Subject: New compact air slide for our range

Hello,

We make pneumatic automation parts and sell them through dealers to builders of assembly machines. They keep asking for a compact guided air cylinder: a slide table that carries a gripper or small tool over a 30 mm stroke. We expect to sell 4,000 a year. It should sit in the middle of the market: dealers compare prices, but a loose table comes straight back to us.

At 0.5 MPa it must push with 250 N and pull with 200 N. Supply is 0.15 to 0.7 MPa, proof pressure 1.05 MPa. The table carries 6 kg and 9 N m in pitch or roll, without free play. Full loads arrive at up to 200 mm/s, half-kilogram grippers at 500 mm/s. Users must be able to shorten the return end by at least 4 mm. We may sell an adjuster for the outward end later, so leave places to bolt it on.

Retracted, keep it within 140 mm long, 90 mm wide (115 mm with air fittings) and 55 mm between mounting face and table face. Complete mass: 1.4 kg at most. It works indoors at 5 to 50 °C.

It must fit existing plates:
- Base: two M6 threads 45 mm apart, also usable with M5 bolts from the table side; 5 mm dowel hole and slot 35 mm apart, 30 mm off centre.
- Table: four M5 threads on 50 x 46 mm; 5 mm dowel hole and slot 40 mm apart.
- Front: two M6 threads 58 mm apart.
- Air: G1/8 ports, 8 mm tube, adjustable speed both ways.
- Signals: both end positions, 24 V, M12 plugs.

We mill, turn, grind and assemble in-house. Regular suppliers do castings, sheet metal, mouldings, extrusions, pressings, sintered parts, heat treatment and plating.

Regards

## Design

**What the loads ask for**

Three cases size the slide: steady thrust, 9 N m on the table, and the blow at the end of the stroke. I expect about 0.55 kg of moving parts. Then 6 kg at 200 mm/s brings ½ × 6.55 × 0.2² = 0.13 J, and 0.5 kg at 500 mm/s brings the same. I size the stops for 0.16 J.

**Two small bores over a flat guide**

A single 25 mm bore gives 491 mm² × 0.5 MPa = 245 N before friction, which is too little. The next size, 32 mm, needs 38 mm of height with 3 mm walls. That leaves 17 mm of the permitted 55, while the table floor and guide need 21 mm.

Two 20 mm bores give 628 mm² out and, with 10 mm rods, 471 mm² back: 314 N and 236 N at 0.5 MPa. That leaves 20% and 15% for friction. The bores lie 32 mm apart and 15 mm from the mounting face, and the whole slide is 50 mm high. A guide beside the cylinders would be lower, but the 58 mm cylinder block and a table of at least 56 mm, for its 46 mm hole pattern, would far exceed the width limit.

**A table without play**

The rods could guide the table. But with 0.06 mm of play in 17 mm of bearing, an 83 mm table could move about 0.3 mm at its end. So the table gets its own crossed roller guide, which can be preloaded.

A hardened centre guide sits under the body, and two hardened rails sit in the table. Between them run two rows of 5 mm rollers, 25 mm apart, in 90° grooves. The port-side rail lies against a shoulder; three M4 set screws press the other one inward.

With the table out, the stoppers of each row stand 47.3 mm apart. Eight rollers at 5.5 mm pitch need a 44.8 mm cage; nine would need 50.3 mm. From 20 to 50 °C the nylon cage grows by only about 0.1 mm, so most of the 2.5 mm is left for moisture, tolerances and squeezed bumpers.

In roll, 9 N m over 25 mm puts 360 N on a row. Four rollers carry it at 45°: 360 / (4 × 0.707) = 127 N each, about 0.7 GPa on 3.6 mm of contact. In pitch the end rollers see roughly 200 N and 0.9 GPa. The static limit is about 4 GPa.

**Keeping the guide and the rods from fighting**

Pistons and rollers each set a line of travel, and the two never agree exactly. Each rod therefore ends in a spool-shaped bushing in an open slot of the end plate. It has 0.2 mm of axial play and 1 mm of room to each side, so misalignment hardly loads the rods.

Left free, that 0.2 mm would make the table loose along the stroke. So a forked spring, 0.4 mm thick, sits between each bushing's front flange and the end plate, and presses the plate against the rear flange. Straight legs could slip off the bushing's 10 mm neck during assembly, so the fork's mouth is 9.8 mm wide and snaps over it. Its two legs are 3.4 mm wide and span about 16 mm, which gives 8 × 206,000 × 3.4 × 0.4³ / 16³ = 88 N/mm. Squeezed by 0.3 mm, each spring pushes with about 26 N, and the bushing still slides sideways against some 8 N of friction. The return stroke presses the springs flat, at an estimated 970 MPa; they are hardened to a tensile strength of 1,500 MPa.

The rods push 35 mm above the table face, while the end plate's screws sit at 7 mm. At 0.7 MPa the plate levers on its lower edge: 440 × 34.5 / 6.5 = 2.3 kN, or 1.2 kN for each M5 screw. Tightened to 4.3 N m, each clamps with about 4.3 kN. The blow at the return end levers the plate the same way and is to be tested.

**Ending the stroke**

Urethane rings on the rods stop the outward stroke against the rod covers. On the return, a pad on the end plate meets the body, unless the adjuster comes first.

The adjuster is an M12 x 1.25 bolt in a rear bracket, with a urethane tip that strikes the table's rear wall. It gives 5 mm in four turns. There is no room for it on the centre line, so it stands 32.5 mm to the side. I size it for 1,300 N, above an estimated peak of 950 N. This twists the guide with 1,300 × 0.0325 = 42 N m, an estimated 1.9 GPa on the end rollers. That yaw is why each row has as many rollers as fit.

For a later outward adjuster, body and table each have a milled seat with two M6 threads on the port side.

**Air and signals**

Each G1/8 port continues as one 3.5 mm drilling through the near bore into the far one. At 500 mm/s it passes 628 × 500 = 314,000 mm³/s, or about 33 m/s. The rear drilling keeps 1.2 mm of wall to the mounting hole beside it. Bought banjo flow controls throttle the exhaust.

One piston carries a ring magnet. Two bought switches sit in round grooves on the other side of the body, with leads to M12 plugs. Ports, switches and leads are all on the fixed body, so no hose or cable flexes.

**Materials and processes at 4,000 a year**

Body and table have constant sections, so both are 6063 extrusions, machined and hard anodised. The dies pay at this volume. The bores are honed, then polished after anodising.

End plate and bracket are milled from 6061 bar. Guide and rails are O1 tool steel, milled soft, hardened and ground. Their grooves have root reliefs for the wheel.

Rods are 303 stainless; pistons and rod covers are turned aluminium. Roller cages, head caps and bumpers are moulded, and the raceway stoppers are stamped from stainless strip. The bushing springs are stamped from spring steel, bent and hardened. Rollers, seals, circlips, magnets, screws and dowels are bought.

**Building and servicing it**

Head caps go into the rear of the bores; pistons and covers go in from the front. Circlips hold both ends. The guide is stacked on edge, lowered into the table and preloaded. Two M6 screws from the mounting face then hold the centre guide in its seat.

A greased spring snaps onto each bushing from the table side, and its closed end is held against the front flange while the end plate slides over the bushings the same way. The plate is then screwed on. Bracket, adjuster, flow controls and switches follow. To change a rod seal, take off the end plate, the bushing with its spring and the front circlip; the guide keeps its preload.

**Check against the brief**

- Stroke 30 mm, return end adjustable by 5 mm (4 needed): met.
- Thrust: 314 N out and 236 N back before friction, against 250 and 200 N. Whether seals and preloaded guide take less than the 64 and 36 N left isn't shown; friction and smooth travel at 0.15 MPa are to be tested.
- Proof pressure: 1.05 × 10 / 2.4 = 4.4 MPa in the thinnest pressurised bore wall, beside the switch grooves, against a yield of 170 MPa: the wall holds. Sealing is to be tested.
- 6 kg and 9 N m: 0.9 GPa against 4 GPa, which leaves almost twentyfold load for the preload too: met by calculation.
- No free play: at 20 °C the preload removes it in pitch and roll; to be tested on each slide. Along the stroke, the two bushing springs take up the 0.2 mm with about 52 N. A stronger outward pull still draws the table out against them, by 0.2 mm at most; 6 kg hanging from a slide that points down does so by less than 0.1 mm. The springs' force and life are to be tested.
- Speeds: both cases bring 0.13 J against 0.16 J. Bumper life is to be tested. The full 6 kg at 500 mm/s would bring 0.8 J and isn't allowed.
- Length 124 of 140 mm retracted, with the adjuster backed off: met.
- Width 81 of 90 mm over table and bracket, 102 of 115 mm with fittings: met.
- Height 50 of 55 mm between the faces: met. Tube sockets turned toward the base reach 9 mm past the mounting face; on a wide base they must be slanted forward and toward the table, so that the rear tube passes the front fitting.
- Mass about 1.2 of 1.4 kg, partly estimated: met.
- Base (M6 at 45 mm, dowels at 35), table (M5 on 50 x 46 mm, dowels at 40), front (M6 at 58 mm), air (G1/8) and signal (M12) interfaces, and seats for the later adjuster: met. The M5 base bolts go in with the table retracted and the adjuster backed off.
- 5 to 50 °C: the cage has room; seals and urethane are to be tested. At 50 °C the aluminium table outgrows the 55 mm of steel across it by 0.02 mm; a preload that outlasts this must be worked out and tested.
- Mid-market price: not costed; the cost per slide must be worked out before release.

Some weak spots stay open. The guide is open, so it needs grease and a clean place; the buyer must still say whether users have one. The pistons have no wear band: retracted, the rod's play allows 0.18 mm at the piston's rear edge against 0.15 mm of clearance, so only the seal keeps it off the bore, and each piston must get a wear band. A heavy tool standing far off the table also pitches the guide when it stops, which needs testing. The end plate closes on the body with up to 330 N, and the table's rear wall closes on the bracket with the same force, down to 1 mm. The slide itself has no guard there, so the machine must guard both gaps; whether its builders will is still to be asked. Mounting instructions that say so, and name both gaps and the force, have yet to be written and packed with each slide.

design.py (build123d, millimetres) builds the pieces and their assembly, and ends with product, the parts list, where each made piece names the folder of its shop programs. Its other words: bodies: what moves as one, the first standing still; joins: how the copies of a body hold; joints: a tree, each at 0 in the pose drawn; after: joints that move first; holds_by: the pair that keeps a setting, or hand, or load; flexible: thin and springy; stops: copies that meet at the end of a range; couples: gears, screws, belts and cables; cables: drawn only; order: each copy with the way it comes from, and how far; show: about six seconds of the product at work; stands: false if it is held, hung or bolted down; mounted: what a wall, door or bench holds; comes_out: pulls right out; planet: wheels on a carrier; yearly: how many are made in a year; spec: the ratings, loads, sizes and flows of such a product; drives: what moves each axis; tools: tool points with their payload. Part 1 of 2:

FILE: design.py
"""Air slide table: two 20 mm bores, 30 mm stroke, crossed roller guide, rear stroke adjuster.

 X runs along the rods from the body's rear face,
Y from the centre line toward the ports, Z from the table face toward the mounting face."""
import math
from typing import NamedTuple

from build123d import *


class Bore(NamedTuple):
    """A hole from a face: drilled, and then tapped, reamed or counterbored."""
    drill: float
    depth: float                 # of the full diameter
    blind: bool = True           # ends in the drill's point
    thread: float = 0
    pitch: float = 0
    thread_depth: float = 0
    sink: float = 0              # counterbore
    sink_depth: float = 0
    mouth: float = 0.3           # lead-in chamfer
    sink_r: float = 0            # at the counterbore's floor, in steel that is hardened


DRILL_POINT = 140
LEAD_IN = 0.3

# ---- Screws: thread and length
RAIL_SCREW, PLATE_SCREW, GUIDE_SCREW, STOPPER_SCREW, PRELOAD_SCREW, SWITCH_SCREW = (4, 10), (5, 14), (6, 30), (3, 5), (4, 8), (2.5, 4)

# ---- Main sizes
STROKE = 30
HEIGHT = 50
BORE, BORE_Y, BORE_Z = 20, 16, 35
BORE_YS = (-BORE_Y, BORE_Y)
ROD_D = 10
ROLLER_Y, ROLLER_Z = 12.5, 14.5

# ---- Body: origin on the rear face, midway between the bores
BODY_L = 81.5
SWITCH_SIDE, PORT_SIDE = -35, 38
MOUNT_Z = HEIGHT - BORE_Z
BARREL_R, VALLEY_R = 13, 2.5
CENTRE_LAND, EDGE_LAND = 7, 26                  # the flutes of the mounting face lie between these
SEAT_W, SEAT_Z = 24, -14                        # seat of the centre guide, whose flanks set the line of travel
SEAT_STOP_L, SEAT_STOP_W = 5, 6                 # shoulder for the guide's rear end
RIB_Y, RIB_Z = 15.5, -15.5
LOBE_R, LOBE_STEP_Y = 6, 32
SWITCH_EDGE_Z, PORT_EDGE_Z = -14, -12.5
SWITCH_RECESS, SWITCH_RECESS_Z = 2, 6
GROOVE_D, GROOVE_MOUTH, GROOVE_Y = 4.3, 3.3, -30.2      # round groove for 4 mm auto switches
GROOVE_ZS = (3, -3)
MOUTH_D = 22                                    # bore mouths, for DIN 472 22 x 1 circlips
CLIP_GROOVE_D, CLIP_GROOVE_W = 23, 1.1
REAR_CLIP, FRONT_CLIP = 2.6, 3.6                # to the grooves' inner flanks; the bushings dip into the front mouths
REAR_MOUTH, FRONT_MOUTH = 4.1, 8.6              # depths
SEAL_LEAD_ANGLE, REAR_LEAD, FRONT_LEAD = 20, 1.2, 1.8   # lead-ins: 20.9 across for the caps' O-rings, 21.3 for the piston seals
MOUNT_XS = (15, 60)
MOUNT_HOLE = Bore(5.1, MOUNT_Z - SEAT_Z, False, 6, 1, 12)       # M6 from the mounting face, or an M5 bolt put in through the table
GUIDE_SCREW_XS = (34.5, 74.5)
GUIDE_SCREW_HOLE = Bore(6.6, MOUNT_Z - SEAT_Z, False, sink=11, sink_depth=7.5, mouth=0.1)
LOCATOR, LOCATOR_SLOT = Bore(5, 5, mouth=0.1), 6                # for ISO 2338 5 mm dowels
LOCATOR_X, LOCATOR_SLOT_X, LOCATOR_Y = 60, 25, 30
PORT_XS = (9.5, 54)                             # the rear passage keeps 1.2 of wall to the mounting hole
PORT = Bore(8.8, 9, True, 9.73, 0.907, 7.5)                     # G1/8, ISO 228
PASSAGE = Bore(3.5, PORT_SIDE + BORE_Y - BORE / 2 + 1, mouth=0)  # joins both bores to the port
ACCESSORY_SEAT = 1.5                            # depth of the seats for a front adjuster and its stop block
FRONT_SEAT_XS = (65, 78.5)
FRONT_SEAT_ZS = (-6, 8)
FRONT_SEAT_HOLE = Bore(5, 9, True, 6, 1, 7.5)
REAR_PITCH_Y, REAR_PITCH_Z = 30, 9
REAR_SPOTS = [(y, z) for y in (-REAR_PITCH_Y, 0, REAR_PITCH_Y) for z in (-REAR_PITCH_Z, REAR_PITCH_Z)]
REAR_HOLE = Bore(4.2, 9.6, True, 5, 0.8, 8.3)
DOWEL_D, DOWEL_L = 3, 8                         # shut in between two blind holes
DOWEL_TIGHT, DOWEL_SLIP = Bore(2.98, 5), Bore(3.05, 5)
BRACKET_DOWELS = [(0, 0), (34.5, 12)]

# ---- Table: origin on the table face, at its rear end
TABLE_L, TABLE_W = 83, 76
TABLE_GAP = 1                                   # from the body's rear face, retracted
TABLE_X = TABLE_GAP + STROKE
LAND_YS, LAND_H = (15.5, 31), 0.5
EDGE_CHAMFER = 2.5
RAIL_SEAT_Z, RELIEF_Y, RELIEF_Z = 10, 13, 9.5
SHOULDER_Y, PRELOAD_WALL_Y = 27.5, -29
WALL_Z, SKIRT_Y, SWITCH_SKIRT_Z, PORT_SKIRT_Z = 19, 33, 20.5, 19.5
WALL_GROOVE_Y, WALL_GROOVE_Z = 30, 18
PLATE_T = 13
TOOL_FROM_FRONT, TOOL_PITCH_X, TOOL_PITCH_Y, TOOL_LOCATOR_PITCH = 27, 50, 46, 40
TOOL_X = TABLE_L + PLATE_T - TOOL_FROM_FRONT
TOOL_SPOTS = [(x, y) for x in (TOOL_X - TOOL_PITCH_X, TOOL_X) for y in (-TOOL_PITCH_Y / 2, TOOL_PITCH_Y / 2)]
TOOL_HOLE = Bore(4.2, RAIL_SEAT_Z, False, 5, 0.8, RAIL_SEAT_Z)
ACCESS_XS = [x - TABLE_GAP for x in MOUNT_XS]
ACCESS_HOLE = Bore(11, RELIEF_Z - LAND_H, False)
RAIL_SCREW_XS, RAIL_SCREW_Y = (13, 36, 59), 22
RAIL_THREAD = Bore(3.3, 8.2, True, 4, 0.7, 7.1)
PRELOAD_HOLE = Bore(3.3, TABLE_W / 2 + PRELOAD_WALL_Y, False, 4, 0.7, TABLE_W / 2 + PRELOAD_WALL_Y)
BLOCK_SEAT_XS = (7.5, 32.5)
BLOCK_HOLE_XS, BLOCK_HOLE_Z = (14, 26), 13.5
BLOCK_WALL = TABLE_W / 2 - ACCESSORY_SEAT - SHOULDER_Y
BLOCK_HOLE = Bore(5, BLOCK_WALL, False, 6, 1, BLOCK_WALL)
PLATE_SCREWS = [(-32, 7), (32, 7)]
PLATE_THREAD = Bore(4.2, 11.2, True, 5, 0.8, 9.8)
PLATE_DOWELS = [(-20, 5), (20, 5)]

# ---- End plate: origin on its inner face, level with the table face
PLATE_X = TABLE_X + TABLE_L
PLATE_Z = 45.5
SLOT_W, WEB_T, RECESS_W = 12.5, 7, 19
PLATE_SCREW_HOLE = Bore(5.5, PLATE_T, False, sink=9.5, sink_depth=7.5)
PLATE_TOOL_SPOTS = [(-29, 25), (29, 25)]
PLATE_TOOL_HOLE = Bore(5, PLATE_T, False, 6, 1, PLATE_T)
BUMPER_Z = 32
BARB_HOLE, BARB_NECK = 6, 4                     # the end bumper snaps through this hole
BUMPER_HOLE = Bore(BARB_HOLE, PLATE_T, False, sink=8, sink_depth=PLATE_T - BARB_NECK)
MARK_Y, MARK_DEPTH = 33, 0.7                    # V-groove near the port side

# ---- Crossed roller guide: origins on the line of the rollers, at the rear ends
ROLLER_D, ROLLER_L, ROLLERS = 5, 4.8, 8         # sized for the yaw of a blow on the adjuster
ROLLER_PITCH = 5.5                              # the cage stays clear of its stoppers when a blow squeezes the rod bumpers
VEE = ROLLER_D / math.sqrt(2)                   # from a roller's centre to the root of a 90 degree groove
VEE_RELIEF_W, VEE_RELIEF = 1, 0.2               # run-out for the grinding wheel
VEE_LEAD = 0.5                                  # lead-in at the raceways' ends
BAR_CHAMFER = 0.3
GUIDE_X, GUIDE_L, GUIDE_W = SEAT_STOP_L, 75.5, SEAT_W - 0.03
GUIDE_ZS = (RAIL_SEAT_Z - ROLLER_Z, BORE_Z + SEAT_Z - ROLLER_Z)
GUIDE_H = GUIDE_ZS[1] - GUIDE_ZS[0]
GUIDE_THREAD = Bore(5, GUIDE_H, False, 6, 1, GUIDE_H)
GUIDE_BOLT_HOLE = Bore(5.5, GUIDE_H, False, sink=9.5, sink_depth=5.5, sink_r=0.5)
GUIDE_STOPPER_YS = (-6, 6)
RAIL_L, RAIL_H, RAIL_INSET = 80, 9, 2.2
RAIL_YS = (0.5, SHOULDER_Y - ROLLER_Y)
RAIL_X = TABLE_X + RAIL_INSET
RAIL_SCREW_HOLE = Bore(4.5, RAIL_H, False, sink=8.5, sink_depth=5, mouth=0.1, sink_r=0.5)
RAIL_STOPPER_Y = 6.5
STOPPER_T, STOPPER_H, STOPPER_R, STOPPER_INSET, STOPPER_HOLE = 0.8, 8.4, 0.8, 0.2, 3.4
STOPPER_THREAD = Bore(2.5, 5.8, True, 3, 0.5, 5, mouth=0.2)
SPACER_T, SPACER_H, SPACER_END = 0.8, 9, 1      # the cage's strip runs in the gap between guide and rail
SPACER_BAR, SPACER_WEB = 3.6, 0.6               # its square bar runs in the V-grooves and meets the stoppers
POCKET_D, POCKET_L, POCKET_MOUTH = ROLLER_D + 0.1, ROLLER_L + 0.1, ROLLER_D - 0.3     # a roller snaps in through the mouth
POCKET_LIPS, POCKET_DRAFT = 6.4, 5              # between the two lips that lie over a roller's end faces
ROLLER_XS = [(k - (ROLLERS - 1) / 2) * ROLLER_PITCH for k in range(ROLLERS)]
ROLLER_TILTS = [45 * (-1) ** k for k in range(ROLLERS)]
SPACER_BAR_L = 2 * (ROLLER_XS[-1] + SPACER_WEB) + POCKET_D
SPACER_L = SPACER_BAR_L + 2 * SPACER_END
ROW_X = (RAIL_X + GUIDE_X + GUIDE_L) / 2        # each row sits midway between its two nearest stoppers
ROLLER_SEATS = [(ROW_X + x, side, tilt) for side in (-1, 1) for x, tilt in zip(ROLLER_XS, ROLLER_TILTS)]      # x, row, tilt

# ---- Cylinder parts: turned about Z, which points along the rods
ORING_ID, ORING_CORD, ORING_GROOVE_D, ORING_GROOVE_W = 17, 1.5, 17.6, 2
FLANGE_D, SPIGOT_D, CAP_SPIGOT_D = MOUTH_D - 0.2, BORE - 0.1, BORE - 0.2
FLANGE_PLAY = 0.1                               # from the bore's shoulder, so that the circlip always goes home
CAP_L, CAP_FLANGE, CAP_GROOVE = 5.6, REAR_MOUTH - REAR_CLIP - FLANGE_PLAY, 2.7
CAP_HOLLOW_D, CAP_FLOOR, CAP_DRAFT = 14, 2.6, 0.1
PISTON_X = 11.5 + STROKE
PISTON_D, PISTON_L, PISTON_HEAD, PISTON_HUB_D = BORE - 0.3, 9, 5.5, 10.9      # only its seal touches the bore
PISTON_GROOVE, PISTON_GROOVE_W, PISTON_GROOVE_D = 1.5, 2.5, 14
PISTON_THREAD = Bore(5, 13.1, False, 6, 1, 11.5)    # it ends on a flat floor, so that no air passes along it
PISTON_SOCKET = Bore(6.5, 3.6, False)           # centres the piston on the rod's pilot
BOSS_D, BOSS_L, BOSS_FLATS, BOSS_FLATS_L = 11, 5.5, 9, 3.5      # behind the piston; it dips into the head cap
PISTON_SEAL_W, PISTON_SEAL_D = 2.1, 20.8        # its diameter before fitting
MAGNET_D, MAGNET_ID, MAGNET_T = 19, 11, 3.4
PISTON_PLATE_D, PISTON_PLATE_T, PISTON_PLATE_HOLE = 19.5, 2, PISTON_SOCKET.drill + 0.1
SHOULDER_X = PISTON_X + PISTON_L + PISTON_PLATE_T
ROD_BUMPER_D, ROD_BUMPER_T = 16, 2
ROD_NECK_D, ROD_NECK_L = 9, ROD_BUMPER_T + 0.1  # its step traps the bumper against the piston plate
COVER_X = SHOULDER_X + ROD_BUMPER_T
SUPPORT_T, SUPPORT_ID, SUPPORT_LIP, SUPPORT_LIP_D = 2, 10.3, 0.6, 14.9
SUPPORT_X = BODY_L - FRONT_CLIP - SUPPORT_T
COVER_L, COVER_FLANGE = SUPPORT_X - COVER_X, BODY_L - FRONT_MOUTH + FLANGE_PLAY - COVER_X
COVER_NOSE_D, COVER_NOSE, COVER_GROOVE = 15, 1.8, 4
ROD_SEAL_D, ROD_SEAL_H, ROD_SEAL_POCKET = 15, 3, 4
BUSH_D, BUSH_NECK_D, BUSH_INNER, BUSH_OUTER, BUSH_PLAY = 17, 10, 3, 4, 0.2
SPRING_T, SPRING_GAP, SPRING_MOUTH, SPRING_END, SPRING_CREST = 0.4, BUSH_NECK_D + 0.2, BUSH_NECK_D - 0.2, 7.5, 1      # it takes up the play and holds the end plate against the inner flange
BUSH_X = PLATE_X - BUSH_INNER
BUSH_L = BUSH_INNER + WEB_T + SPRING_T + BUSH_PLAY + BUSH_OUTER
BUSH_STUD, BUSH_SOCKET, BUSH_SOCKET_DEPTH = 9, 5, 4
BUSH_SOCKET_HOLE = Bore(BUSH_SOCKET, 5, mouth=0)
STUD_D, STUD_PITCH, STUD_TIP, STUD_RELIEF_D, STUD_RELIEF_W = 6, 1, 0.6, 4.6, 2
ROD_FIT_D, ROD_L, ROD_STUD = ROD_D - 0.06, BUSH_X - SHOULDER_X, 12
ROD_PILOT_D, ROD_PILOT_L, ROD_PILOT_LEAD = PISTON_SOCKET.drill - 0.03, PISTON_PLATE_T + 2, 0.4
ROD_STUD_THREAD = ROD_STUD - ROD_PILOT_L - 1.5 * STUD_PITCH
ROD_FLATS, ROD_FLATS_L, ROD_LEAD = 8, 4.5, (0.4, 1)
ROD_RAMP = 30                                   # the flats run out at this angle, so that the rod seal's lip rides up
ROD_THREAD = Bore(5, 12.2, True, STUD_D, STUD_PITCH, 10.6, mouth=0.2)
END_BUMPER_D, END_BUMPER_T = 14, PLATE_X - STROKE - BODY_L
STEM_D, STEM_L, STEM_CORE, BARB_D, BARB_L = BARB_HOLE + 0.2, BARB_NECK + 0.2, 2.5, BARB_HOLE + 1, 2
PAD_DRAFT = 0.1                                 # on the heads of end bumper and stop tip, both 95 Shore A urethane

# ---- Rear stroke adjuster: the bracket shares the body's origin
BRACKET_T, BRACKET_YS, BRACKET_LEG_Y = 12, (-7, 43), 22          # the leg's inner side
BRACKET_TOP, BRACKET_WAIST, BRACKET_FOOT = MOUNT_Z - 0.5, -15, -33
BRACKET_CHAMFER, BRACKET_FILLET = 2, 4.5
BRACKET_SCREWS = [(y, z) for y, z in REAR_SPOTS if y >= 0]
BRACKET_SCREW_HOLE = Bore(5.5, BRACKET_T, False, sink=9, sink_depth=5)
STOP_Y, STOP_Z = 32.5, 11.5
STOP_D, STOP_PITCH, STOP_L, STOP_CHAMFER, STOP_ADJUST = 12, 1.25, 23, 0.9, 5
STOP_THREAD = Bore(10.8, BRACKET_T, False, STOP_D, STOP_PITCH, BRACKET_T)
STOP_SOCKET, STOP_SOCKET_DEPTH = 6, 5
STOP_SOCKET_HOLE = Bore(STOP_SOCKET, 6.5, mouth=0)
TIP_D, TIP_T = 9.5, 5                           # solid; thrust and a blow of 0.16 J peak at 950 N and squeeze it by 22%
TIP_HOLE = Bore(8, 3, False)                    # flat-floored cup, which the tip's foot fills
TIP_BARB_D, TIP_BARB_L = TIP_HOLE.drill + 0.6, 1.4
TIP_GROOVE_D, TIP_GROOVE_W = TIP_BARB_D + 0.1, TIP_BARB_L + 0.1
STOP_X = TABLE_GAP - TIP_T                      # backed right off: the tip just meets the retracted table, and 8 of thread hold
NUT_AF, NUT_H = 18, 6

# ---- Flow control: Z along the stud from the port face, the tube enters along X
FLOW_THREAD, FLOW_AXIS, FLOW_HEX_Z, FLOW_HEX_H, FLOW_HEX, FLOW_BOSS_D, FLOW_H = 6, 9, 18, 6, 14, 10, 26
FLOW_CORNERS, FLOW_BOSS_R = 15.4, 0.8           # the hexagon's corners are turned off, and the boss is rounded
FLOW_CLOCKS, FLOW_SWIVELS, NEEDLE_CLOCK = (63, 73), (3, 0), 125
GASKET_D, GASKET_T = 13.5, 1.2
BANJO_D, BANJO_END_D, BANJO_FLATS, BANJO_ROOM_D, BANJO_ROOM_H = 18, 14.4, 14.6, 12, 9
SOCKET_D, SOCKET_NECK_D, SOCKET_FROM, SOCKET_TO, TUBE_D, TUBE_STOP = 14, 12.8, 12, 23.5, 8, 9
COLLET_D, COLLET_RIM_D, COLLET_L, COLLET_BARB, COLLET_TEETH = 10.4, 12, 6, 1, 6
NEEDLE_D, NEEDLE_PITCH, NEEDLE_STEM_D, NEEDLE_ZS = 5, 0.5, 3.5, (6, 14, 24)         # tip, thread and slotted end
NEEDLE_SEAT_D, NEEDLE_SEAT_Z, NEEDLE_TRAVEL, FLOW_CROSS_HOLE = 3, 5, 2.5, 4

# ---- Auto switches, leads and plugs
SWITCH_L, SWITCH_D, SWITCH_TONGUE, SWITCH_SENSES, SWITCH_SCREW_X = 22, 4.2, 3, 16, 19.5
SWITCH_FACE = SWITCH_SIDE + SWITCH_RECESS - GROOVE_Y
SWITCH_SCREW_TIP = 2                            # it bears on the groove's floor and lifts the switch against the lips
MAGNET_X = PISTON_X + PISTON_HEAD + MAGNET_T / 2
SWITCH_XS = (MAGNET_X - STROKE - SWITCH_SENSES, MAGNET_X - SWITCH_SENSES)
LEAD_D = 2.7
PLUG_L, PLUG_CUP_D, PLUG_BODY_D, PLUG_TAIL_D, PLUG_TAIL_Z = 42.5, 10, 13, 7, 32
PLUG_CUP_L, PLUG_FLUTES, PLUG_KNURLS, PLUG_RIBS, PLUG_RIB_PITCH = 9, 10, 36, 3, 2.6
PLUG_NUT_D, PLUG_NUT_ZS, PLUG_THREAD_D, PLUG_PIN_CIRCLE = 14.5, (2.5, 10, 16.5), 12, 5     # M12 A, IEC 61076-2-101
PLUGS = [((-26.5, 55.5), 79), ((37.5, 44), 37)]
SLEEVE_D, SLEEVE_ID, SLEEVE_L = 4.2, 3, 13
CABLE_TIE_BUNDLE = LEAD_D  # diameter of the bundle that it is drawn round
CABLE_TIE_W = 2.5  # strap width
CABLE_TIE_T = 1  # strap thickness
CABLE_TIE_HEAD_L = 5  # head length, along the strap
CABLE_TIE_HEAD_W = 4.7  # width over all, across the head or its screw eye
CABLE_TIE_HEAD_H = 3.6  # head height, outward from the bundle
CABLE_TIE_HOLE = 0  # screw hole in the eye, 0 without one
CABLE_TIE_EYE_T = 0  # thickness of the eye, 0 without one

UP = (Align.CENTER, Align.CENTER, Align.MIN)
DOWN = (Align.CENTER, Align.CENTER, Align.MAX)
CORNER = (Align.MIN, Align.MIN)


def turned(*points):
    """The solid that an outline of (radius, z) points sweeps about Z."""
    with BuildPart(mode=Mode.PRIVATE) as solid:
        with BuildSketch(Plane.XZ):
            Polygon(*points, align=None)
        revolve(axis=Axis.Z)
    return solid.part


def point_length(d):
    return d / 2 / math.tan(math.radians(DRILL_POINT / 2))


def drill(hole, normal, spots):
    """Cuts the hole at each spot of a face that looks along normal."""
    r, wide, step = hole.drill / 2, (hole.sink or hole.thread or hole.drill) / 2, hole.sink_depth or hole.thread_depth
    side = [(wide + hole.mouth, 0), (wide, -hole.mouth)] if hole.mouth else [(wide, 0)]
    if step:
        side.append((wide, -step))
    if 0 < step < hole.depth:
        side.append((r, -step))
    if step < hole.depth:
        side.append((r, -hole.depth))
    cutter = turned((0, 0), *side, (0, -hole.depth - hole.blind * point_length(hole.drill)))
    if hole.sink_r:
        cutter = cutter.fillet(hole.sink_r, rim(cutter, hole.sink, -step))
    with Locations(*[Plane(spot, z_dir=normal).location for spot in spots]):
        add(cutter, mode=Mode.SUBTRACT)


def span(y0, y1, z0, z1, mode=Mode.ADD):
    """A rectangle between two corners of the open sketch."""
    with Locations((min(y0, y1), min(z0, z1))):
        Rectangle(abs(y1 - y0), abs(z1 - z0), align=CORNER, mode=mode)


def nearest(sketch, *spots):
    return [sketch.vertices().sort_by_distance((*spot, 0))[0] for spot in spots]


def body_section():
    """The extruded profile, without its bores and the guide's seat."""
    with BuildSketch() as section:
        span(SWITCH_SIDE, PORT_SIDE, -REAR_PITCH_Z, MOUNT_Z)
        span(-RIB_Y, RIB_Y, RIB_Z, 0)
        for side in (-1, 1):
            span(side * CENTRE_LAND, side * EDGE_LAND, 0, MOUNT_Z, Mode.SUBTRACT)
            with Locations((side * BORE_Y, 0)):
                Circle(BARREL_R)
            with Locations((side * REAR_PITCH_Y, -REAR_PITCH_Z)):
                Circle(LOBE_R)
        for edge_y, edge_z in ((SWITCH_SIDE, SWITCH_EDGE_Z), (PORT_SIDE, PORT_EDGE_Z)):
            step = math.copysign(LOBE_STEP_Y, edge_y)
            span(step, 2 * edge_y, RIB_Z, 0, Mode.SUBTRACT)
            span(step, edge_y, edge_z, 0)
        valleys = [(CENTRE_LAND, REAR_PITCH_Z), (EDGE_LAND, REAR_PITCH_Z), (REAR_PITCH_Y - LOBE_R, -REAR_PITCH_Z - 1)]
        fillet(nearest(section, *[(side * y, z) for y, z in valleys for side in (-1, 1)]), VALLEY_R)
        fillet(nearest(section, (-RIB_Y, -BARREL_R), (RIB_Y, -BARREL_R)), VALLEY_R / 2)
        floor, rim = SWITCH_SIDE + SWITCH_RECESS, SWITCH_RECESS_Z + SWITCH_RECESS
        Polygon((SWITCH_SIDE, -rim), (floor, -SWITCH_RECESS_Z), (floor, SWITCH_RECESS_Z), (SWITCH_SIDE, rim), align=None, mode=Mode.SUBTRACT)
        for z in GROOVE_ZS:
            span(SWITCH_SIDE, GROOVE_Y, z - GROOVE_MOUTH / 2, z + GROOVE_MOUTH / 2, Mode.SUBTRACT)
            with Locations((GROOVE_Y, z)):
                Circle(GROOVE_D / 2, mode=Mode.SUBTRACT)
    return section.sketch


def bore_mouth(clip, depth, lead):
    """(radius, distance from the end face) through the circlip groove, the shoulder and the seals' lead-in of a bore."""
    r, groove, edge = MOUTH_D / 2, CLIP_GROOVE_D / 2, clip - CLIP_GROOVE_W
    return [(r + LEAD_IN, 0), (r, LEAD_IN), (r, edge), (groove, edge), (groove, clip), (r, clip),
            (r, depth), (BORE / 2 + lead * math.tan(math.radians(SEAL_LEAD_ANGLE)), depth), (BORE / 2, depth + lead)]


def make_body():
    rear, front = bore_mouth(REAR_CLIP, REAR_MOUTH, REAR_LEAD), bore_mouth(FRONT_CLIP, FRONT_MOUTH, FRONT_LEAD)
    barrel = turned((0, 0), *rear, *[(r, BODY_L - x) for r, x in reversed(front)], (0, BODY_L))
    with BuildPart() as body:
        extrude(Plane.YZ * body_section(), amount=BODY_L, dir=(1, 0, 0))
        with Locations(*[Location((0, y, 0), (0, 90, 0)) for y in BORE_YS]):
            add(barrel, mode=Mode.SUBTRACT)
        # Seat of the centre guide, with its shoulder
        with BuildSketch(Plane.XY.offset(RIB_Z)):
            span(0, BODY_L, -SEAT_W / 2, SEAT_W / 2)
            span(0, SEAT_STOP_L, -SEAT_STOP_W / 2, SEAT_STOP_W / 2, Mode.SUBTRACT)
        extrude(amount=SEAT_Z - RIB_Z, mode=Mode.SUBTRACT)
        chamfer([e for e in body.edges().filter_by(Axis.X).group_by(Axis.Z)[0] if abs(abs(e.center().Y) - SEAT_W / 2) < 0.01], LEAD_IN)
        # Mounting face
        drill(MOUNT_HOLE, (0, 0, 1), [(x, 0, MOUNT_Z) for x in MOUNT_XS])
        drill(GUIDE_SCREW_HOLE, (0, 0, 1), [(x, 0, MOUNT_Z) for x in GUIDE_SCREW_XS])
        drill(LOCATOR, (0, 0, 1), [(x, LOCATOR_Y, MOUNT_Z) for x in (LOCATOR_SLOT_X, LOCATOR_X)])
        with BuildSketch(Plane.XY.offset(MOUNT_Z)):
            with Locations((LOCATOR_SLOT_X, LOCATOR_Y)):
                SlotOverall(LOCATOR_SLOT, LOCATOR.drill)
        extrude(amount=-LOCATOR.depth, mode=Mode.SUBTRACT)
        # Port side
        for hole in (PORT, PASSAGE):
            drill(hole, (0, 1, 0), [(x, PORT_SIDE, 0) for x in PORT_XS])
        with BuildSketch():
            span(*FRONT_SEAT_XS, PORT_SIDE - ACCESSORY_SEAT, PORT_SIDE)
        extrude(amount=MOUNT_Z, both=True, mode=Mode.SUBTRACT)
        drill(FRONT_SEAT_HOLE, (0, 1, 0), [(sum(FRONT_SEAT_XS) / 2, PORT_SIDE - ACCESSORY_SEAT, z) for z in FRONT_SEAT_ZS])
        # Rear face
        drill(REAR_HOLE, (-1, 0, 0), [(0, y, z) for y, z in REAR_SPOTS])
        drill(DOWEL_TIGHT, (-1, 0, 0), [(0, y, z) for y, z in BRACKET_DOWELS])
    return body.part


def table_section():
    half = TABLE_W / 2
    with BuildSketch() as section:
        span(-half, half, LAND_H, WALL_Z)
        chamfer(section.vertices().group_by(Axis.Y)[0], EDGE_CHAMFER)
        for side in (-1, 1):
            span(side * LAND_YS[0], side * LAND_YS[1], 0, LAND_H)
        span(-half, -SKIRT_Y, WALL_Z, SWITCH_SKIRT_Z)
        span(SKIRT_Y, half, WALL_Z, PORT_SKIRT_Z)
        span(WALL_GROOVE_Y, SKIRT_Y, WALL_GROOVE_Z, WALL_Z, Mode.SUBTRACT)
        span(PRELOAD_WALL_Y, SHOULDER_Y, RAIL_SEAT_Z, WALL_Z, Mode.SUBTRACT)
        span(-RELIEF_Y, RELIEF_Y, RELIEF_Z, RAIL_SEAT_Z, Mode.SUBTRACT)
    return section.sketch


def make_table():
    half = TABLE_W / 2
    with BuildPart() as table:
        extrude(Plane.YZ * table_section(), amount=TABLE_L, dir=(1, 0, 0))
        # Table face
        drill(TOOL_HOLE, (0, 0, -1), [(x, y, 0) for x, y in TOOL_SPOTS])
        drill(ACCESS_HOLE, (0, 0, -1), [(x, 0, LAND_H) for x in ACCESS_XS])
        drill(LOCATOR, (0, 0, -1), [(TOOL_X, 0, LAND_H)])
        with BuildSketch(Plane.XY.offset(LAND_H)):
            with Locations((TOOL_X - TOOL_LOCATOR_PITCH, 0)):
                SlotOverall(LOCATOR_SLOT, LOCATOR.drill)
        extrude(amount=LOCATOR.depth, mode=Mode.SUBTRACT)
        # Rail and preload screws
        drill(RAIL_THREAD, (0, 0, 1), [(x, side * RAIL_SCREW_Y, RAIL_SEAT_Z) for x in RAIL_SCREW_XS for side in (-1, 1)])
        drill(PRELOAD_HOLE, (0, -1, 0), [(x, -half, ROLLER_Z) for x in RAIL_SCREW_XS])
        # Milled seat for the stop block of a front adjuster, which this version leaves empty
        with BuildSketch():
            span(*BLOCK_SEAT_XS, half - ACCESSORY_SEAT, half)
        extrude(amount=PORT_SKIRT_Z, mode=Mode.SUBTRACT)
        drill(BLOCK_HOLE, (0, 1, 0), [(x, half - ACCESSORY_SEAT, BLOCK_HOLE_Z) for x in BLOCK_HOLE_XS])
        # Front end
        drill(PLATE_THREAD, (1, 0, 0), [(TABLE_L, y, z) for y, z in PLATE_SCREWS])
        drill(DOWEL_TIGHT, (1, 0, 0), [(TABLE_L, y, z) for y, z in PLATE_DOWELS])
    return table.part


def make_end_plate():
    with BuildPart() as plate:
        with BuildSketch(Plane.YZ) as outline:
            span(-TABLE_W / 2, TABLE_W / 2, LAND_H, PLATE_Z)
            chamfer(outline.vertices().group_by(Axis.Y)[0], EDGE_CHAMFER)
            with Locations((MARK_Y, PLATE_Z)):
                RegularPolygon(MARK_DEPTH, 4, mode=Mode.SUBTRACT)
        extrude(amount=PLATE_T)
        for width, floor in ((SLOT_W, 0), (RECESS_W, WEB_T)):     # open slots for the floating bushings
            with BuildSketch(Plane.YZ.offset(floor)):
                with Locations(*[(y, PLATE_Z) for y in BORE_YS]):
                    SlotCenterToCenter(2 * (PLATE_Z - BORE_Z), width, rotation=90)
            extrude(amount=PLATE_T, mode=Mode.SUBTRACT)
        mouths = [e for e in plate.edges().filter_by(Axis.X).group_by(Axis.Z)[-1] if abs(abs(abs(e.center().Y) - BORE_Y) - SLOT_W / 2) < 0.01]
        chamfer(mouths, LEAD_IN)
        drill(PLATE_SCREW_HOLE, (1, 0, 0), [(PLATE_T, y, z) for y, z in PLATE_SCREWS])
        drill(PLATE_TOOL_HOLE, (1, 0, 0), [(PLATE_T, y, z) for y, z in PLATE_TOOL_SPOTS])
        drill(BUMPER_HOLE, (1, 0, 0), [(PLATE_T, 0, BUMPER_Z)])
        drill(Bore(BARB_HOLE, BARB_NECK, False), (-1, 0, 0), [(0, 0, BUMPER_Z)])      # lead-in for the barb
        drill(DOWEL_SLIP, (-1, 0, 0), [(0, y, z) for y, z in PLATE_DOWELS])
    return plate.part


def raceway(y, toward):
    """Cuts a V-groove and its root relief for the rollers at y; toward is the side on which the steel lies."""
    with Locations((y, 0)):
        RegularPolygon(VEE, 4, mode=Mode.SUBTRACT)
    span(y, y + toward * (VEE + VEE_RELIEF), -VEE_RELIEF_W / 2, VEE_RELIEF_W / 2, Mode.SUBTRACT)


def raceway_lead(x, y, way):
    """Flares the V-groove for the rollers at y, in the end face at x that looks along way."""
    with BuildSketch(Plane((x, y, 0), x_dir=(0, 1, 0), z_dir=(-way, 0, 0)), mode=Mode.PRIVATE) as mouth:
        RegularPolygon(VEE + VEE_LEAD * math.sqrt(2), 4)
    extrude(mouth.sketch, amount=2 * VEE_LEAD, taper=45, mode=Mode.SUBTRACT)


def make_centre_guide():
    """Screwed to the body, it ends just short of the front face, so that the end plate clears it over the whole stroke."""
    with BuildPart() as guide:
        with BuildSketch(Plane.YZ) as section:
            span(-GUIDE_W / 2, GUIDE_W / 2, *GUIDE_ZS)
            chamfer(section.vertices(), BAR_CHAMFER)
            for side in (-1, 1):
                raceway(side * ROLLER_Y, -side)
        extrude(amount=GUIDE_L)
        drill(GUIDE_THREAD, (0, 0, 1), [(x - GUIDE_X, 0, GUIDE_ZS[1]) for x in GUIDE_SCREW_XS])
        drill(GUIDE_BOLT_HOLE, (0, 0, -1), [(x - GUIDE_X, 0, GUIDE_ZS[0]) for x in MOUNT_XS])
        for x, way in ((0, -1), (GUIDE_L, 1)):
            drill(STOPPER_THREAD, (way, 0, 0), [(x, y, 0) for y in GUIDE_STOPPER_YS])
            for side in (-1, 1):
                raceway_lead(x, side * ROLLER_Y, way)
    return guide.part


def make_fixed_rail():
    with BuildPart() as rail:
        with BuildSketch(Plane.YZ) as section:
            span(*RAIL_YS, -RAIL_H / 2, RAIL_H / 2)
            chamfer(section.vertices(), BAR_CHAMFER)
            raceway(0, 1)
        extrude(amount=RAIL_L)
        drill(RAIL_SCREW_HOLE, (0, 0, 1), [(x - RAIL_INSET, RAIL_SCREW_Y - ROLLER_Y, RAIL_H / 2) for x in RAIL_SCREW_XS])
        drill(STOPPER_THREAD, (-1, 0, 0), [(0, RAIL_STOPPER_Y, 0)])
        raceway_lead(0, 0, -1)
    return rail.part


def make_adjusting_rail():
    fixed = make_fixed_rail()
    with BuildPart() as rail:
        mirror(fixed, about=Plane.XZ)
    return rail.part


def make_roller():
    with BuildPart() as roller:
        Cylinder(ROLLER_D / 2, ROLLER_L)
        chamfer(roller.edges().filter_by(GeomType.CIRCLE), 0.2)
    return roller.part


def roller_pocket():
    """The room for a roller whose axis leans from Z toward +Y. Four jaws hold it round its side, and two lips by its end faces."""
    lean = POCKET_D * math.tan(math.radians(POCKET_DRAFT))
    with BuildPart(mode=Mode.PRIVATE) as pocket:
        with Locations(Rot(-45, 0, 0)):
            Cylinder(POCKET_D / 2, POCKET_L)
            Box(POCKET_MOUTH, 2 * POCKET_D, POCKET_L)
        Box(POCKET_MOUTH, POCKET_LIPS, POCKET_D)
        for side in (-1, 1):                                # open opposite each jaw, so that the mould has no undercut
            with BuildSketch(Plane.YZ):
                Polygon((0, 0), (side * POCKET_D, side * POCKET_D), (-side * lean, side * POCKET_D), align=None)
            extrude(amount=POCKET_D / 2, both=True)
    return pocket.part


POCKET_PLACES = [Location((x, 0, 0), (0, 0, 0 if tilt > 0 else 180)) for x, tilt in zip(ROLLER_XS, ROLLER_TILTS)]


def make_roller_spacer():
    """A cage that keeps each roller captive at its tilt; it fits either way round."""
    pocket = roller_pocket()
    with BuildPart() as spacer:
        with BuildSketch():
            RectangleRounded(SPACER_L, SPACER_H, SPACER_END)
        extrude(amount=SPACER_T / 2, both=True)
        Box(SPACER_BAR_L, SPACER_BAR, SPACER_BAR, rotation=(45, 0, 0))
        with Locations(*POCKET_PLACES):
            add(pocket, mode=Mode.SUBTRACT)
    return spacer.part


def stopper(x0, x1, holes):
    with BuildPart() as plate:
        with BuildSketch():
            with Locations(((x0 + x1) / 2, 0)):
                RectangleRounded(x1 - x0, STOPPER_H, STOPPER_R)
            with Locations(*[(x, 0) for x in holes]):
                Circle(STOPPER_HOLE / 2, mode=Mode.SUBTRACT)
        extrude(amount=STOPPER_T)
    return plate.part


GUIDE_STOPPER = (STOPPER_INSET - GUIDE_W / 2, GUIDE_W / 2 - STOPPER_INSET, GUIDE_STOPPER_YS)
RAIL_STOPPER = (RAIL_YS[0] + STOPPER_INSET - RAIL_STOPPER_Y, RAIL_YS[1] - STOPPER_INSET - RAIL_STOPPER_Y, (0,))


def make_guide_stopper():
    return stopper(*GUIDE_STOPPER)


def make_rail_stopper():
    return stopper(*RAIL_STOPPER)


def ring_groove(d, z, width):
    """Cuts an outside groove down to the diameter d, from z upward."""
    add(turned((d / 2, z), (MOUTH_D, z), (MOUTH_D, z + width), (d / 2, z + width)), mode=Mode.SUBTRACT)


def rim(shape, d, z):
    """The circular edges of diameter d at the height z."""
    return shape.edges().filter_by(GeomType.CIRCLE).filter_by(lambda e: abs(2 * e.radius - d) < 1e-3 and abs(e.arc_center.Z - z) < 1e-3)


def make_head_cap(grooved=True):
    with BuildPart() as cap:
        Cylinder(FLANGE_D / 2, CAP_FLANGE, align=UP)
        Cylinder(CAP_SPIGOT_D / 2, CAP_L, align=UP)
        chamfer(rim(cap, CAP_SPIGOT_D, CAP_L), LEAD_IN)
        with Locations((0, 0, CAP_FLOOR)):
            Cone(CAP_HOLLOW_D / 2 - CAP_DRAFT, CAP_HOLLOW_D / 2, CAP_L - CAP_FLOOR, align=UP, mode=Mode.SUBTRACT)
        fillet(rim(cap, CAP_HOLLOW_D - 2 * CAP_DRAFT, CAP_FLOOR), 0.5)
        if grooved:
            ring_groove(ORING_GROOVE_D, CAP_GROOVE, ORING_GROOVE_W)
    return cap.part


def spanner_flats(across, z, length, ramp=90):
    """Cuts two flats from the height z over length, downward if it is negative; they run out at the angle ramp."""
    end, run = z + length, math.copysign(across / 2 / math.tan(math.radians(ramp)), length)
    for side in (-1, 1):
        with BuildSketch(Plane.XZ, mode=Mode.PRIVATE) as flat:
            Polygon((side * across / 2, z), (side * across / 2, end), (side * across, end + run), (side * across, z), align=None)
        extrude(flat.sketch, amount=across, both=True, mode=Mode.SUBTRACT)


def make_piston():
    with BuildPart() as piston:
        Cylinder(PISTON_D / 2, PISTON_HEAD, align=UP)
        Cylinder(PISTON_HUB_D / 2, PISTON_L, align=UP)      # carries the magnet
        Cylinder(BOSS_D / 2, BOSS_L, align=DOWN)
        chamfer(rim(piston, BOSS_D, -BOSS_L) + rim(piston, PISTON_D, 0) + rim(piston, PISTON_D, PISTON_HEAD) + rim(piston, PISTON_HUB_D, PISTON_L), LEAD_IN)
        ring_groove(PISTON_GROOVE_D, PISTON_GROOVE, PISTON_GROOVE_W)
        for hole in (PISTON_THREAD, PISTON_SOCKET):
            drill(hole, (0, 0, 1), [(0, 0, PISTON_L)])
        spanner_flats(BOSS_FLATS, -BOSS_L, BOSS_FLATS_L)
    return piston.part


def ring(outer, inner, height):
    with BuildPart() as piece:
        with BuildSketch():
            Circle(outer / 2)
            Circle(inner / 2, mode=Mode.SUBTRACT)
        extrude(amount=height)
    return piece.part


def make_piston_plate():
    with BuildPart() as plate:
        Cylinder(PISTON_PLATE_D / 2, PISTON_PLATE_T, align=UP)
        chamfer(rim(plate, PISTON_PLATE_D, PISTON_PLATE_T), LEAD_IN)
        drill(Bore(PISTON_PLATE_HOLE, PISTON_PLATE_T, False), (0, 0, 1), [(0, 0, PISTON_PLATE_T)])
    return plate.part


def make_rod():
    with BuildPart() as rod:
        r = ROD_FIT_D / 2
        add(turned((0, 0), (r, 0), (r, ROD_L - ROD_LEAD[1]), (r - ROD_LEAD[0], ROD_L), (0, ROD_L)))   # lead-in for the rod seal
        ring_groove(ROD_NECK_D, 0, ROD_NECK_L)
        Cylinder(STUD_D / 2, ROD_STUD, align=DOWN)
        chamfer(rim(rod, STUD_D, -ROD_STUD), STUD_TIP)
        add(turned((0, 0), (ROD_PILOT_D / 2, 0), (ROD_PILOT_D / 2, -ROD_PILOT_L), (STUD_D / 2, -ROD_PILOT_L - ROD_PILOT_LEAD), (0, -ROD_PILOT_L - ROD_PILOT_LEAD)))
        drill(ROD_THREAD, (0, 0, 1), [(0, 0, ROD_L)])
        spanner_flats(ROD_FLATS, ROD_L, -ROD_FLATS_L, ROD_RAMP)
    return rod.part


def make_rod_bumper():
    return ring(ROD_BUMPER_D, ROD_NECK_D, ROD_BUMPER_T)


def make_rod_cover():
    with BuildPart() as cover:
        Cylinder(COVER_NOSE_D / 2, COVER_L, align=UP)       # air from the front port flows round the nose
        with Locations((0, 0, COVER_L)):
            Cylinder(SPIGOT_D / 2, COVER_L - COVER_NOSE, align=DOWN)
            Cylinder(FLANGE_D / 2, COVER_L - COVER_FLANGE, align=DOWN)
        chamfer(rim(cover, SPIGOT_D, COVER_NOSE) + rim(cover, FLANGE_D, COVER_L), LEAD_IN)
        ring_groove(ORING_GROOVE_D, COVER_GROOVE, ORING_GROOVE_W)
        drill(Bore(ROD_D, COVER_L, False, sink=ROD_SEAL_D, sink_depth=ROD_SEAL_POCKET), (0, 0, 1), [(0, 0, COVER_L)])
        chamfer(rim(cover, ROD_D, 0), LEAD_IN)
    return cover.part


def make_seal_support():
    with BuildPart() as support:
        Cylinder(FLANGE_D / 2, SUPPORT_T, align=UP)
        Cylinder(SUPPORT_LIP_D / 2, SUPPORT_LIP, align=DOWN)     # centres in the seal pocket
        Cylinder(SUPPORT_ID / 2, 2 * SUPPORT_T, mode=Mode.SUBTRACT)
        chamfer(rim(support, SUPPORT_ID, -SUPPORT_LIP) + rim(support, FLANGE_D, 0), LEAD_IN)
    return support.part


def hex_socket(across, depth, z, way):
    """Cuts a hexagon socket into the face at z, which looks along way."""
    with BuildSketch(Plane.XY.offset(z), mode=Mode.PRIVATE) as key:
        RegularPolygon(across / 2, 6, major_radius=False)
    extrude(key.sketch, amount=depth, dir=(0, 0, -way), mode=Mode.SUBTRACT)


def make_floating_bushing():
    with BuildPart() as bush:
        Cylinder(BUSH_D / 2, BUSH_L, align=UP)
        ring_groove(BUSH_NECK_D, BUSH_INNER, WEB_T + SPRING_T + BUSH_PLAY)
        chamfer(bush.edges().filter_by(GeomType.CIRCLE).filter_by(lambda e: e.radius > BUSH_D / 2 - 0.01), LEAD_IN)
        Cylinder(STUD_D / 2, BUSH_STUD, align=DOWN)
        chamfer(rim(bush, STUD_D, -BUSH_STUD), STUD_TIP)
        ring_groove(STUD_RELIEF_D, -STUD_RELIEF_W, STUD_RELIEF_W)
        drill(BUSH_SOCKET_HOLE, (0, 0, 1), [(0, 0, BUSH_L)])
        hex_socket(BUSH_SOCKET, BUSH_SOCKET_DEPTH, BUSH_L, 1)
    return bush.part


def make_bushing_spring():
    """A fork that snaps round the bushing's neck, open toward the mounting face. It is drawn squeezed; free, it is bowed 0.3 higher."""
    end = BUSH_D / 2
    under = [(-end, 0), (-SPRING_END, 0), (-SPRING_CREST, BUSH_PLAY), (SPRING_CREST, BUSH_PLAY), (SPRING_END, 0), (BUSH_D, 0)]
    with BuildPart() as spring:
        with BuildSketch(Plane.XZ):
            Polygon(*under, *[(x, z + SPRING_T) for x, z in reversed(under)], align=None)
        extrude(amount=BUSH_D, both=True)
        with BuildSketch(Plane.XY.offset(-1)):
            with Locations((-end, 0)):
                SlotCenterToCenter(BUSH_D, BUSH_D)
                SlotCenterToCenter(BUSH_D, SPRING_MOUTH, mode=Mode.SUBTRACT)
            Circle(SPRING_GAP / 2, mode=Mode.SUBTRACT)
        extrude(amount=BUSH_D, mode=Mode.INTERSECT)
    return spring.part


def make_end_bumper():
    with BuildPart() as pad:
        Cone(END_BUMPER_D / 2, END_BUMPER_D / 2 - PAD_DRAFT, END_BUMPER_T, align=UP)
        fillet(rim(pad, END_BUMPER_D - 2 * PAD_DRAFT, END_BUMPER_T), 0.8)
        Cylinder(STEM_D / 2, STEM_L, align=DOWN)
        with Locations((0, 0, -STEM_L)):
            Cone(BARB_HOLE / 2 - LEAD_IN, BARB_D / 2, BARB_L, align=DOWN)
        with Locations((0, 0, END_BUMPER_T)):               # cored right through, so that the barb can fold in
            Cone(STEM_CORE / 2 - PAD_DRAFT, STEM_CORE / 2, END_BUMPER_T + STEM_L + BARB_L, align=DOWN, mode=Mode.SUBTRACT)
    return pad.part


def bracket_outline():
    with BuildSketch() as outline:
        span(*BRACKET_YS, BRACKET_WAIST, BRACKET_TOP)
        span(BRACKET_LEG_Y, BRACKET_YS[1], BRACKET_FOOT, BRACKET_WAIST)
        chamfer(outline.vertices().group_by(Axis.Y)[0], BRACKET_CHAMFER)
        fillet(nearest(outline, (BRACKET_LEG_Y, BRACKET_WAIST)), BRACKET_FILLET)
    return outline.sketch


def make_rear_bracket():
    with BuildPart() as bracket:
        extrude(Plane.YZ * bracket_outline(), amount=BRACKET_T, dir=(-1, 0, 0))
        drill(BRACKET_SCREW_HOLE, (-1, 0, 0), [(-BRACKET_T, y, z) for y, z in BRACKET_SCREWS])
        drill(STOP_THREAD, (-1, 0, 0), [(-BRACKET_T, STOP_Y, STOP_Z - BORE_Z)])
        drill(DOWEL_SLIP, (1, 0, 0), [(0, y, z) for y, z in BRACKET_DOWELS])
    return bracket.part


def make_stop_bolt():
    with BuildPart() as bolt:
        Cylinder(STOP_D / 2, STOP_L, align=DOWN)
        chamfer(bolt.edges().filter_by(GeomType.CIRCLE), STOP_CHAMFER)
        drill(TIP_HOLE, (0, 0, 1), [(0, 0, 0)])
        with Locations((0, 0, -TIP_HOLE.depth)):            # room for the tip's barb
            Cylinder(TIP_GROOVE_D / 2, TIP_GROOVE_W, align=UP, mode=Mode.SUBTRACT)
        drill(STOP_SOCKET_HOLE, (0, 0, -1), [(0, 0, -STOP_L)])
        hex_socket(STOP_SOCKET, STOP_SOCKET_DEPTH, -STOP_L, -1)
    return bolt.part


def make_stop_tip():
    """Steel backs its whole face: the foot stands on the cup's floor, and the shoulder on the cup's rim."""
    r, floor, mouth = TIP_HOLE.drill / 2, -TIP_HOLE.depth, TIP_HOLE.mouth
    with BuildPart() as tip:
        Cone(TIP_D / 2, TIP_D / 2 - PAD_DRAFT, TIP_T, align=UP)
        fillet(rim(tip, TIP_D - 2 * PAD_DRAFT, TIP_T), 0.4)
        add(turned((0, 0), (r + mouth, 0), (r, -mouth), (r, floor + TIP_BARB_L), (TIP_BARB_D / 2, floor + TIP_BARB_L), (r - 0.1, floor), (0, floor)))
    return tip.part


# ---- Bought parts

def make_cap_screw(d, length):
    """ISO 4762."""
    head, key = {4: (7, 3), 5: (8.5, 4), 6: (10, 5)}[d]
    with BuildPart() as screw:
        Cylinder(head / 2, d, align=UP)
        Cylinder(d / 2, length, align=DOWN)
        chamfer(rim(screw, head, d) + rim(screw, d, -length), d / 10)
        hex_socket(key, 0.55 * d, d, 1)
    return screw.part


def make_set_screw(d, length):
    """ISO 4026."""
    with BuildPart() as screw:
        Cylinder(d / 2, length, align=DOWN)
        chamfer(rim(screw, d, -length), 0.12 * d)
        hex_socket({2.5: 1.3, 4: 2}[d], 0.55 * d, 0, 1)
    return screw.part


def make_pan_screw(d, length):
    """ISO 7045."""
    head, height = {3: (5.6, 2.4)}[d]
    with BuildPart() as screw:
        Cylinder(head / 2, height, align=UP)
        fillet(rim(screw, head, height), height / 2)
        Cylinder(d / 2, length, align=DOWN)
        chamfer(rim(screw, d, -length), 0.12 * d)
        with BuildSketch(Plane.XY.offset(height)):
            Rectangle(d, d / 4)
            Rectangle(d / 4, d)
        extrude(amount=-d / 2, mode=Mode.SUBTRACT)
    return screw.part


def make_button_screw(d, length):
    """ISO 7380."""
    head, height, key = {3: (5.7, 1.65, 2)}[d]
    with BuildPart() as screw:
        with BuildSketch(Plane.XZ):
            with BuildLine():
                Polyline((0.4 * d, height), (0, height), (0, 0), (head / 2, 0), (head / 2, 0.25))
                RadiusArc((head / 2, 0.25), (0.4 * d, height), -head / 2)
            make_face()
        revolve(axis=Axis.Z)
        Cylinder(d / 2, length, align=DOWN)
        chamfer(rim(screw, d, -length), 0.12 * d)
        hex_socket(key, 0.35 * d, height, 1)
    return screw.part


def make_dowel():
    with BuildPart() as pin:
        Cylinder(DOWEL_D / 2, DOWEL_L, align=UP)
        chamfer(pin.edges().filter_by(GeomType.CIRCLE), LEAD_IN)
    return pin.part


def make_lock_nut():
    flats, corner, bevel = NUT_AF / 2, NUT_AF / math.sqrt(3), 0.8
    with BuildPart() as nut:
        with BuildSketch():
            RegularPolygon(corner, 6)
        extrude(amount=NUT_H)
        add(turned((STOP_D / 2, 0), (flats, 0), (corner + 0.1, bevel), (corner + 0.1, NUT_H - bevel), (flats, NUT_H), (STOP_D / 2, NUT_H)), mode=Mode.INTERSECT)
    return nut.part


def make_circlip():
    """DIN 472 22 x 1, sprung into its groove."""
    thick, lug, back, eye, gap, outer = 1, 4.2, 2.5, 2, 5.1, CLIP_GROOVE_D / 2
    reach, across = outer - lug + eye, gap / 2 + eye
    turn = math.asin(across / reach)
    with BuildPart() as clip:
        with BuildSketch() as flat:
            Circle(outer + back)
            with Locations((0, -0.2 * back)):
                Circle(outer - 0.8 * back, mode=Mode.SUBTRACT)
            with Locations(Rot(0, 0, math.degrees(turn))):
                with Locations((-gap / 4, -outer)):
                    Rectangle(2 * eye + gap / 2, 2 * lug)
            mirror(about=Plane.YZ)
            Circle(outer, mode=Mode.INTERSECT)
            Rectangle(gap, 2 * outer, align=(Align.CENTER, Align.MAX), mode=Mode.SUBTRACT)
            fillet(flat.vertices(), 0.2 * back)
            with Locations(*[(side * across, -reach * math.cos(turn)) for side in (-1, 1)]):
                Circle(eye / 2, mode=Mode.SUBTRACT)
        extrude(amount=thick)
    return clip.part


def make_magnet():
    return ring(MAGNET_D, MAGNET_ID, MAGNET_T)

def make_o_ring():
    with BuildPart() as seal:
        Torus((ORING_ID + ORING_CORD) / 2, ORING_CORD / 2)
    return seal.part


def make_piston_seal():
    with BuildPart() as seal:
        with BuildSketch(Plane.XZ):
            with Locations(((PISTON_SEAL_D + PISTON_GROOVE_D) / 4, 0)):
                SlotOverall((PISTON_SEAL_D - PISTON_GROOVE_D) / 2, PISTON_SEAL_W)
        revolve(axis=Axis.Z)
    return seal.part


def make_rod_seal():
    """U-cup with its heel on z = 0 and its lips, as moulded, toward the pressure."""
    r, w, h, lip = ROD_D / 2, (ROD_SEAL_D - ROD_D) / 2, ROD_SEAL_H, 0.2
    return turned((r + 0.1, 0), (r + w - 0.1, 0), (r + w - 0.1, 0.4 * h), (r + w + lip, 0.85 * h), (r + w - 0.1, h), (r + 0.7 * w, h),
                  (r + w / 2, h / 2), (r + 0.3 * w, h), (r + 0.1, h), (r - lip, 0.85 * h), (r + 0.1, 0.4 * h))


def make_flow_stud():
    r, bore, seat, corner = PORT.thread / 2, NEEDLE_D / 2, NEEDLE_SEAT_D / 2, FLOW_HEX / math.sqrt(3)
    top = FLOW_HEX_Z + FLOW_HEX_H
    with BuildPart() as stud:
        with BuildSketch(Plane.XY.offset(FLOW_HEX_Z)):
            RegularPolygon(corner, 6)
        extrude(amount=FLOW_HEX_H)
        add(turned((0, FLOW_HEX_Z), (FLOW_CORNERS / 2, FLOW_HEX_Z), (FLOW_CORNERS / 2, top - 0.4), (FLOW_HEX / 2 - 0.1, top), (0, top)), mode=Mode.INTERSECT)
        add(turned((0, -FLOW_THREAD), (r - 0.6, -FLOW_THREAD), (r, 0.6 - FLOW_THREAD), (r, top), (FLOW_BOSS_D / 2, top), (FLOW_BOSS_D / 2, FLOW_H), (0, FLOW_H)))
        fillet(rim(stud, FLOW_BOSS_D, FLOW_H), FLOW_BOSS_R)
        add(turned((0, -FLOW_THREAD), (bore, -FLOW_THREAD), (bore, NEEDLE_SEAT_Z - 2), (seat, NEEDLE_SEAT_Z - 1), (seat, NEEDLE_SEAT_Z),
                   (bore, NEEDLE_SEAT_Z), (bore, FLOW_H - 0.4), (bore + 0.4, FLOW_H), (0, FLOW_H)), mode=Mode.SUBTRACT)
        with Locations((0, 0, FLOW_AXIS - 1)):
            Cylinder(FLOW_CROSS_HOLE / 2, FLOW_HEX, rotation=(0, 90, 0), mode=Mode.SUBTRACT)
    return stud.part


def make_flow_needle():
    tip, collar, top = NEEDLE_ZS
    shut = NEEDLE_SEAT_Z + NEEDLE_TRAVEL                    # this ring of the cone meets the seat
    r, stem = NEEDLE_SEAT_D / 2, NEEDLE_STEM_D / 2
    with BuildPart() as needle:
        add(turned((0, tip), (r - (shut - tip) / 2, tip), (stem, shut + 2 * (stem - r)), (stem, collar), (NEEDLE_D / 2, collar), (NEEDLE_D / 2, top), (0, top)))
        with Locations((0, 0, top)):
            Box(NEEDLE_D, 0.8, 1.2, align=DOWN, mode=Mode.SUBTRACT)
    return needle.part


def make_flow_banjo():
    half = FLOW_AXIS - GASKET_T
    with BuildPart() as banjo:
        with BuildSketch(Plane.XZ):
            with BuildLine():
                Polyline((BANJO_END_D / 2, half), (0, half), (0, -half), (BANJO_END_D / 2, -half))
                ThreePointArc((BANJO_END_D / 2, -half), (BANJO_D / 2, 0), (BANJO_END_D / 2, half))
            make_face()
        revolve(axis=Axis.Z)
        Box(2 * BANJO_D, BANJO_FLATS, 2 * BANJO_D, mode=Mode.INTERSECT)
        neck, r, floor, catch = SOCKET_NECK_D / 2, SOCKET_D / 2, SOCKET_TO - COLLET_L, COLLET_D / 2 + COLLET_BARB / 2
        with Locations(Rot(0, 90, 0)):
            add(turned((0, 0), (neck, 0), (neck, SOCKET_FROM - 0.6), (r, SOCKET_FROM), (r, SOCKET_TO - 0.8), (r - 0.8, SOCKET_TO), (0, SOCKET_TO)))
            add(turned((0, 0), (NEEDLE_D / 2, 0), (NEEDLE_D / 2, TUBE_STOP), (TUBE_D / 2 + 0.1, TUBE_STOP), (TUBE_D / 2 + 0.1, floor), (catch, floor), (catch, floor + COLLET_BARB),
                       (COLLET_D / 2, floor + COLLET_BARB), (COLLET_D / 2, SOCKET_TO), (0, SOCKET_TO)), mode=Mode.SUBTRACT)   # push-in socket for 8 mm tube
        Cylinder(PORT.thread / 2, 2 * half, mode=Mode.SUBTRACT)
        Cylinder(BANJO_ROOM_D / 2, BANJO_ROOM_H, mode=Mode.SUBTRACT)
    return banjo.part


def make_flow_gasket():
    return ring(GASKET_D, PORT.thread, GASKET_T)


def make_flow_collet():
    r, bore = COLLET_D / 2, TUBE_D / 2 + 0.1
    with BuildPart() as collet:
        add(turned((bore - 0.3, -COLLET_L), (r, -COLLET_L), (r + COLLET_BARB / 2, COLLET_BARB - COLLET_L), (r, COLLET_BARB - COLLET_L), (r, 0),
                   (COLLET_RIM_D / 2, 0), (COLLET_RIM_D / 2, 0.5), (bore + 0.4, 0.5), (bore, 0.1), (bore, 2 - COLLET_L)))
        with Locations((0, 0, -COLLET_L)):
            with PolarLocations(bore, COLLET_TEETH):
                Box(1.4, 0.8, COLLET_L - 2, align=UP, mode=Mode.SUBTRACT)
    return collet.part


def make_auto_switch():
    """Along X from the lead's end; its tongue points to -Y, into the groove's mouth."""
    with BuildPart() as switch:
        with BuildSketch(Plane.YZ):
            Circle(SWITCH_D / 2)
            span(SWITCH_FACE, 0, -SWITCH_TONGUE / 2, SWITCH_TONGUE / 2)
        extrude(amount=SWITCH_L)
        with Locations(Location((SWITCH_SCREW_X, 0, 0), (90, 0, 0))):
            Cylinder(SWITCH_SCREW[0] / 2, 2 * SWITCH_D, mode=Mode.SUBTRACT)
        with Locations((SWITCH_L / 3, SWITCH_FACE, 0)):            # window of the indicator lamp
            Box(3, 0.4, 1.6, mode=Mode.SUBTRACT)
    return switch.part


def make_plug_body():
    cup, r, tail = PLUG_CUP_D / 2, PLUG_BODY_D / 2, PLUG_TAIL_D / 2
    with BuildPart() as plug:
        add(turned((0, PLUG_CUP_L), (cup - 0.8, PLUG_CUP_L), (cup - 0.8, 0), (cup, 0), (cup, PLUG_NUT_ZS[2]), (r, PLUG_NUT_ZS[2]), (r - 0.3, PLUG_TAIL_Z - 2),
                   (tail + 1.5, PLUG_TAIL_Z + 1), (tail, PLUG_L), (0, PLUG_L)))
        for k in range(PLUG_RIBS):                          # ribs of the bend relief
            ring_groove(PLUG_TAIL_D - 0.5 * k, PLUG_TAIL_Z + (k + 1) * PLUG_RIB_PITCH, 1)
        with Locations((0, 0, PLUG_NUT_ZS[2] + 2)):         # finger flutes
            with PolarLocations(r + 0.3, PLUG_FLUTES):
                Cylinder(0.9, PLUG_TAIL_Z - PLUG_NUT_ZS[2], align=UP, mode=Mode.SUBTRACT)
        with Locations((0, cup - 0.9, 0)):                  # A-coding key
            Box(1.2, 1, PLUG_CUP_L, align=UP)
        add(make_plug_pins(), mode=Mode.SUBTRACT)
    return plug.part


def make_plug_nut():
    start, grip, end = PLUG_NUT_ZS
    with BuildPart() as nut:
        with BuildSketch(Plane.XY.offset(grip)):
            Circle(PLUG_NUT_D / 2)
            with PolarLocations(PLUG_NUT_D / 2, PLUG_KNURLS, start_angle=180 / PLUG_KNURLS):
                RegularPolygon(0.25, 4, mode=Mode.SUBTRACT)
        extrude(amount=end - grip)
        with Locations((0, 0, start)):
            Cylinder(PLUG_THREAD_D / 2, end - start, align=UP)
        chamfer(rim(nut, PLUG_THREAD_D, start), 0.5)
        Cylinder(PLUG_CUP_D / 2, PLUG_L, mode=Mode.SUBTRACT)
    return nut.part


def make_plug_pins():
    with BuildPart() as pins:
        with Locations((0, 0, PLUG_CUP_L + 1)):
            with PolarLocations(PLUG_PIN_CIRCLE / 2, 4, start_angle=45):
                Cylinder(0.5, PLUG_CUP_L - 1, align=DOWN)
                Cylinder(0.8, 4, align=UP)                  # moulded in
    return pins.part
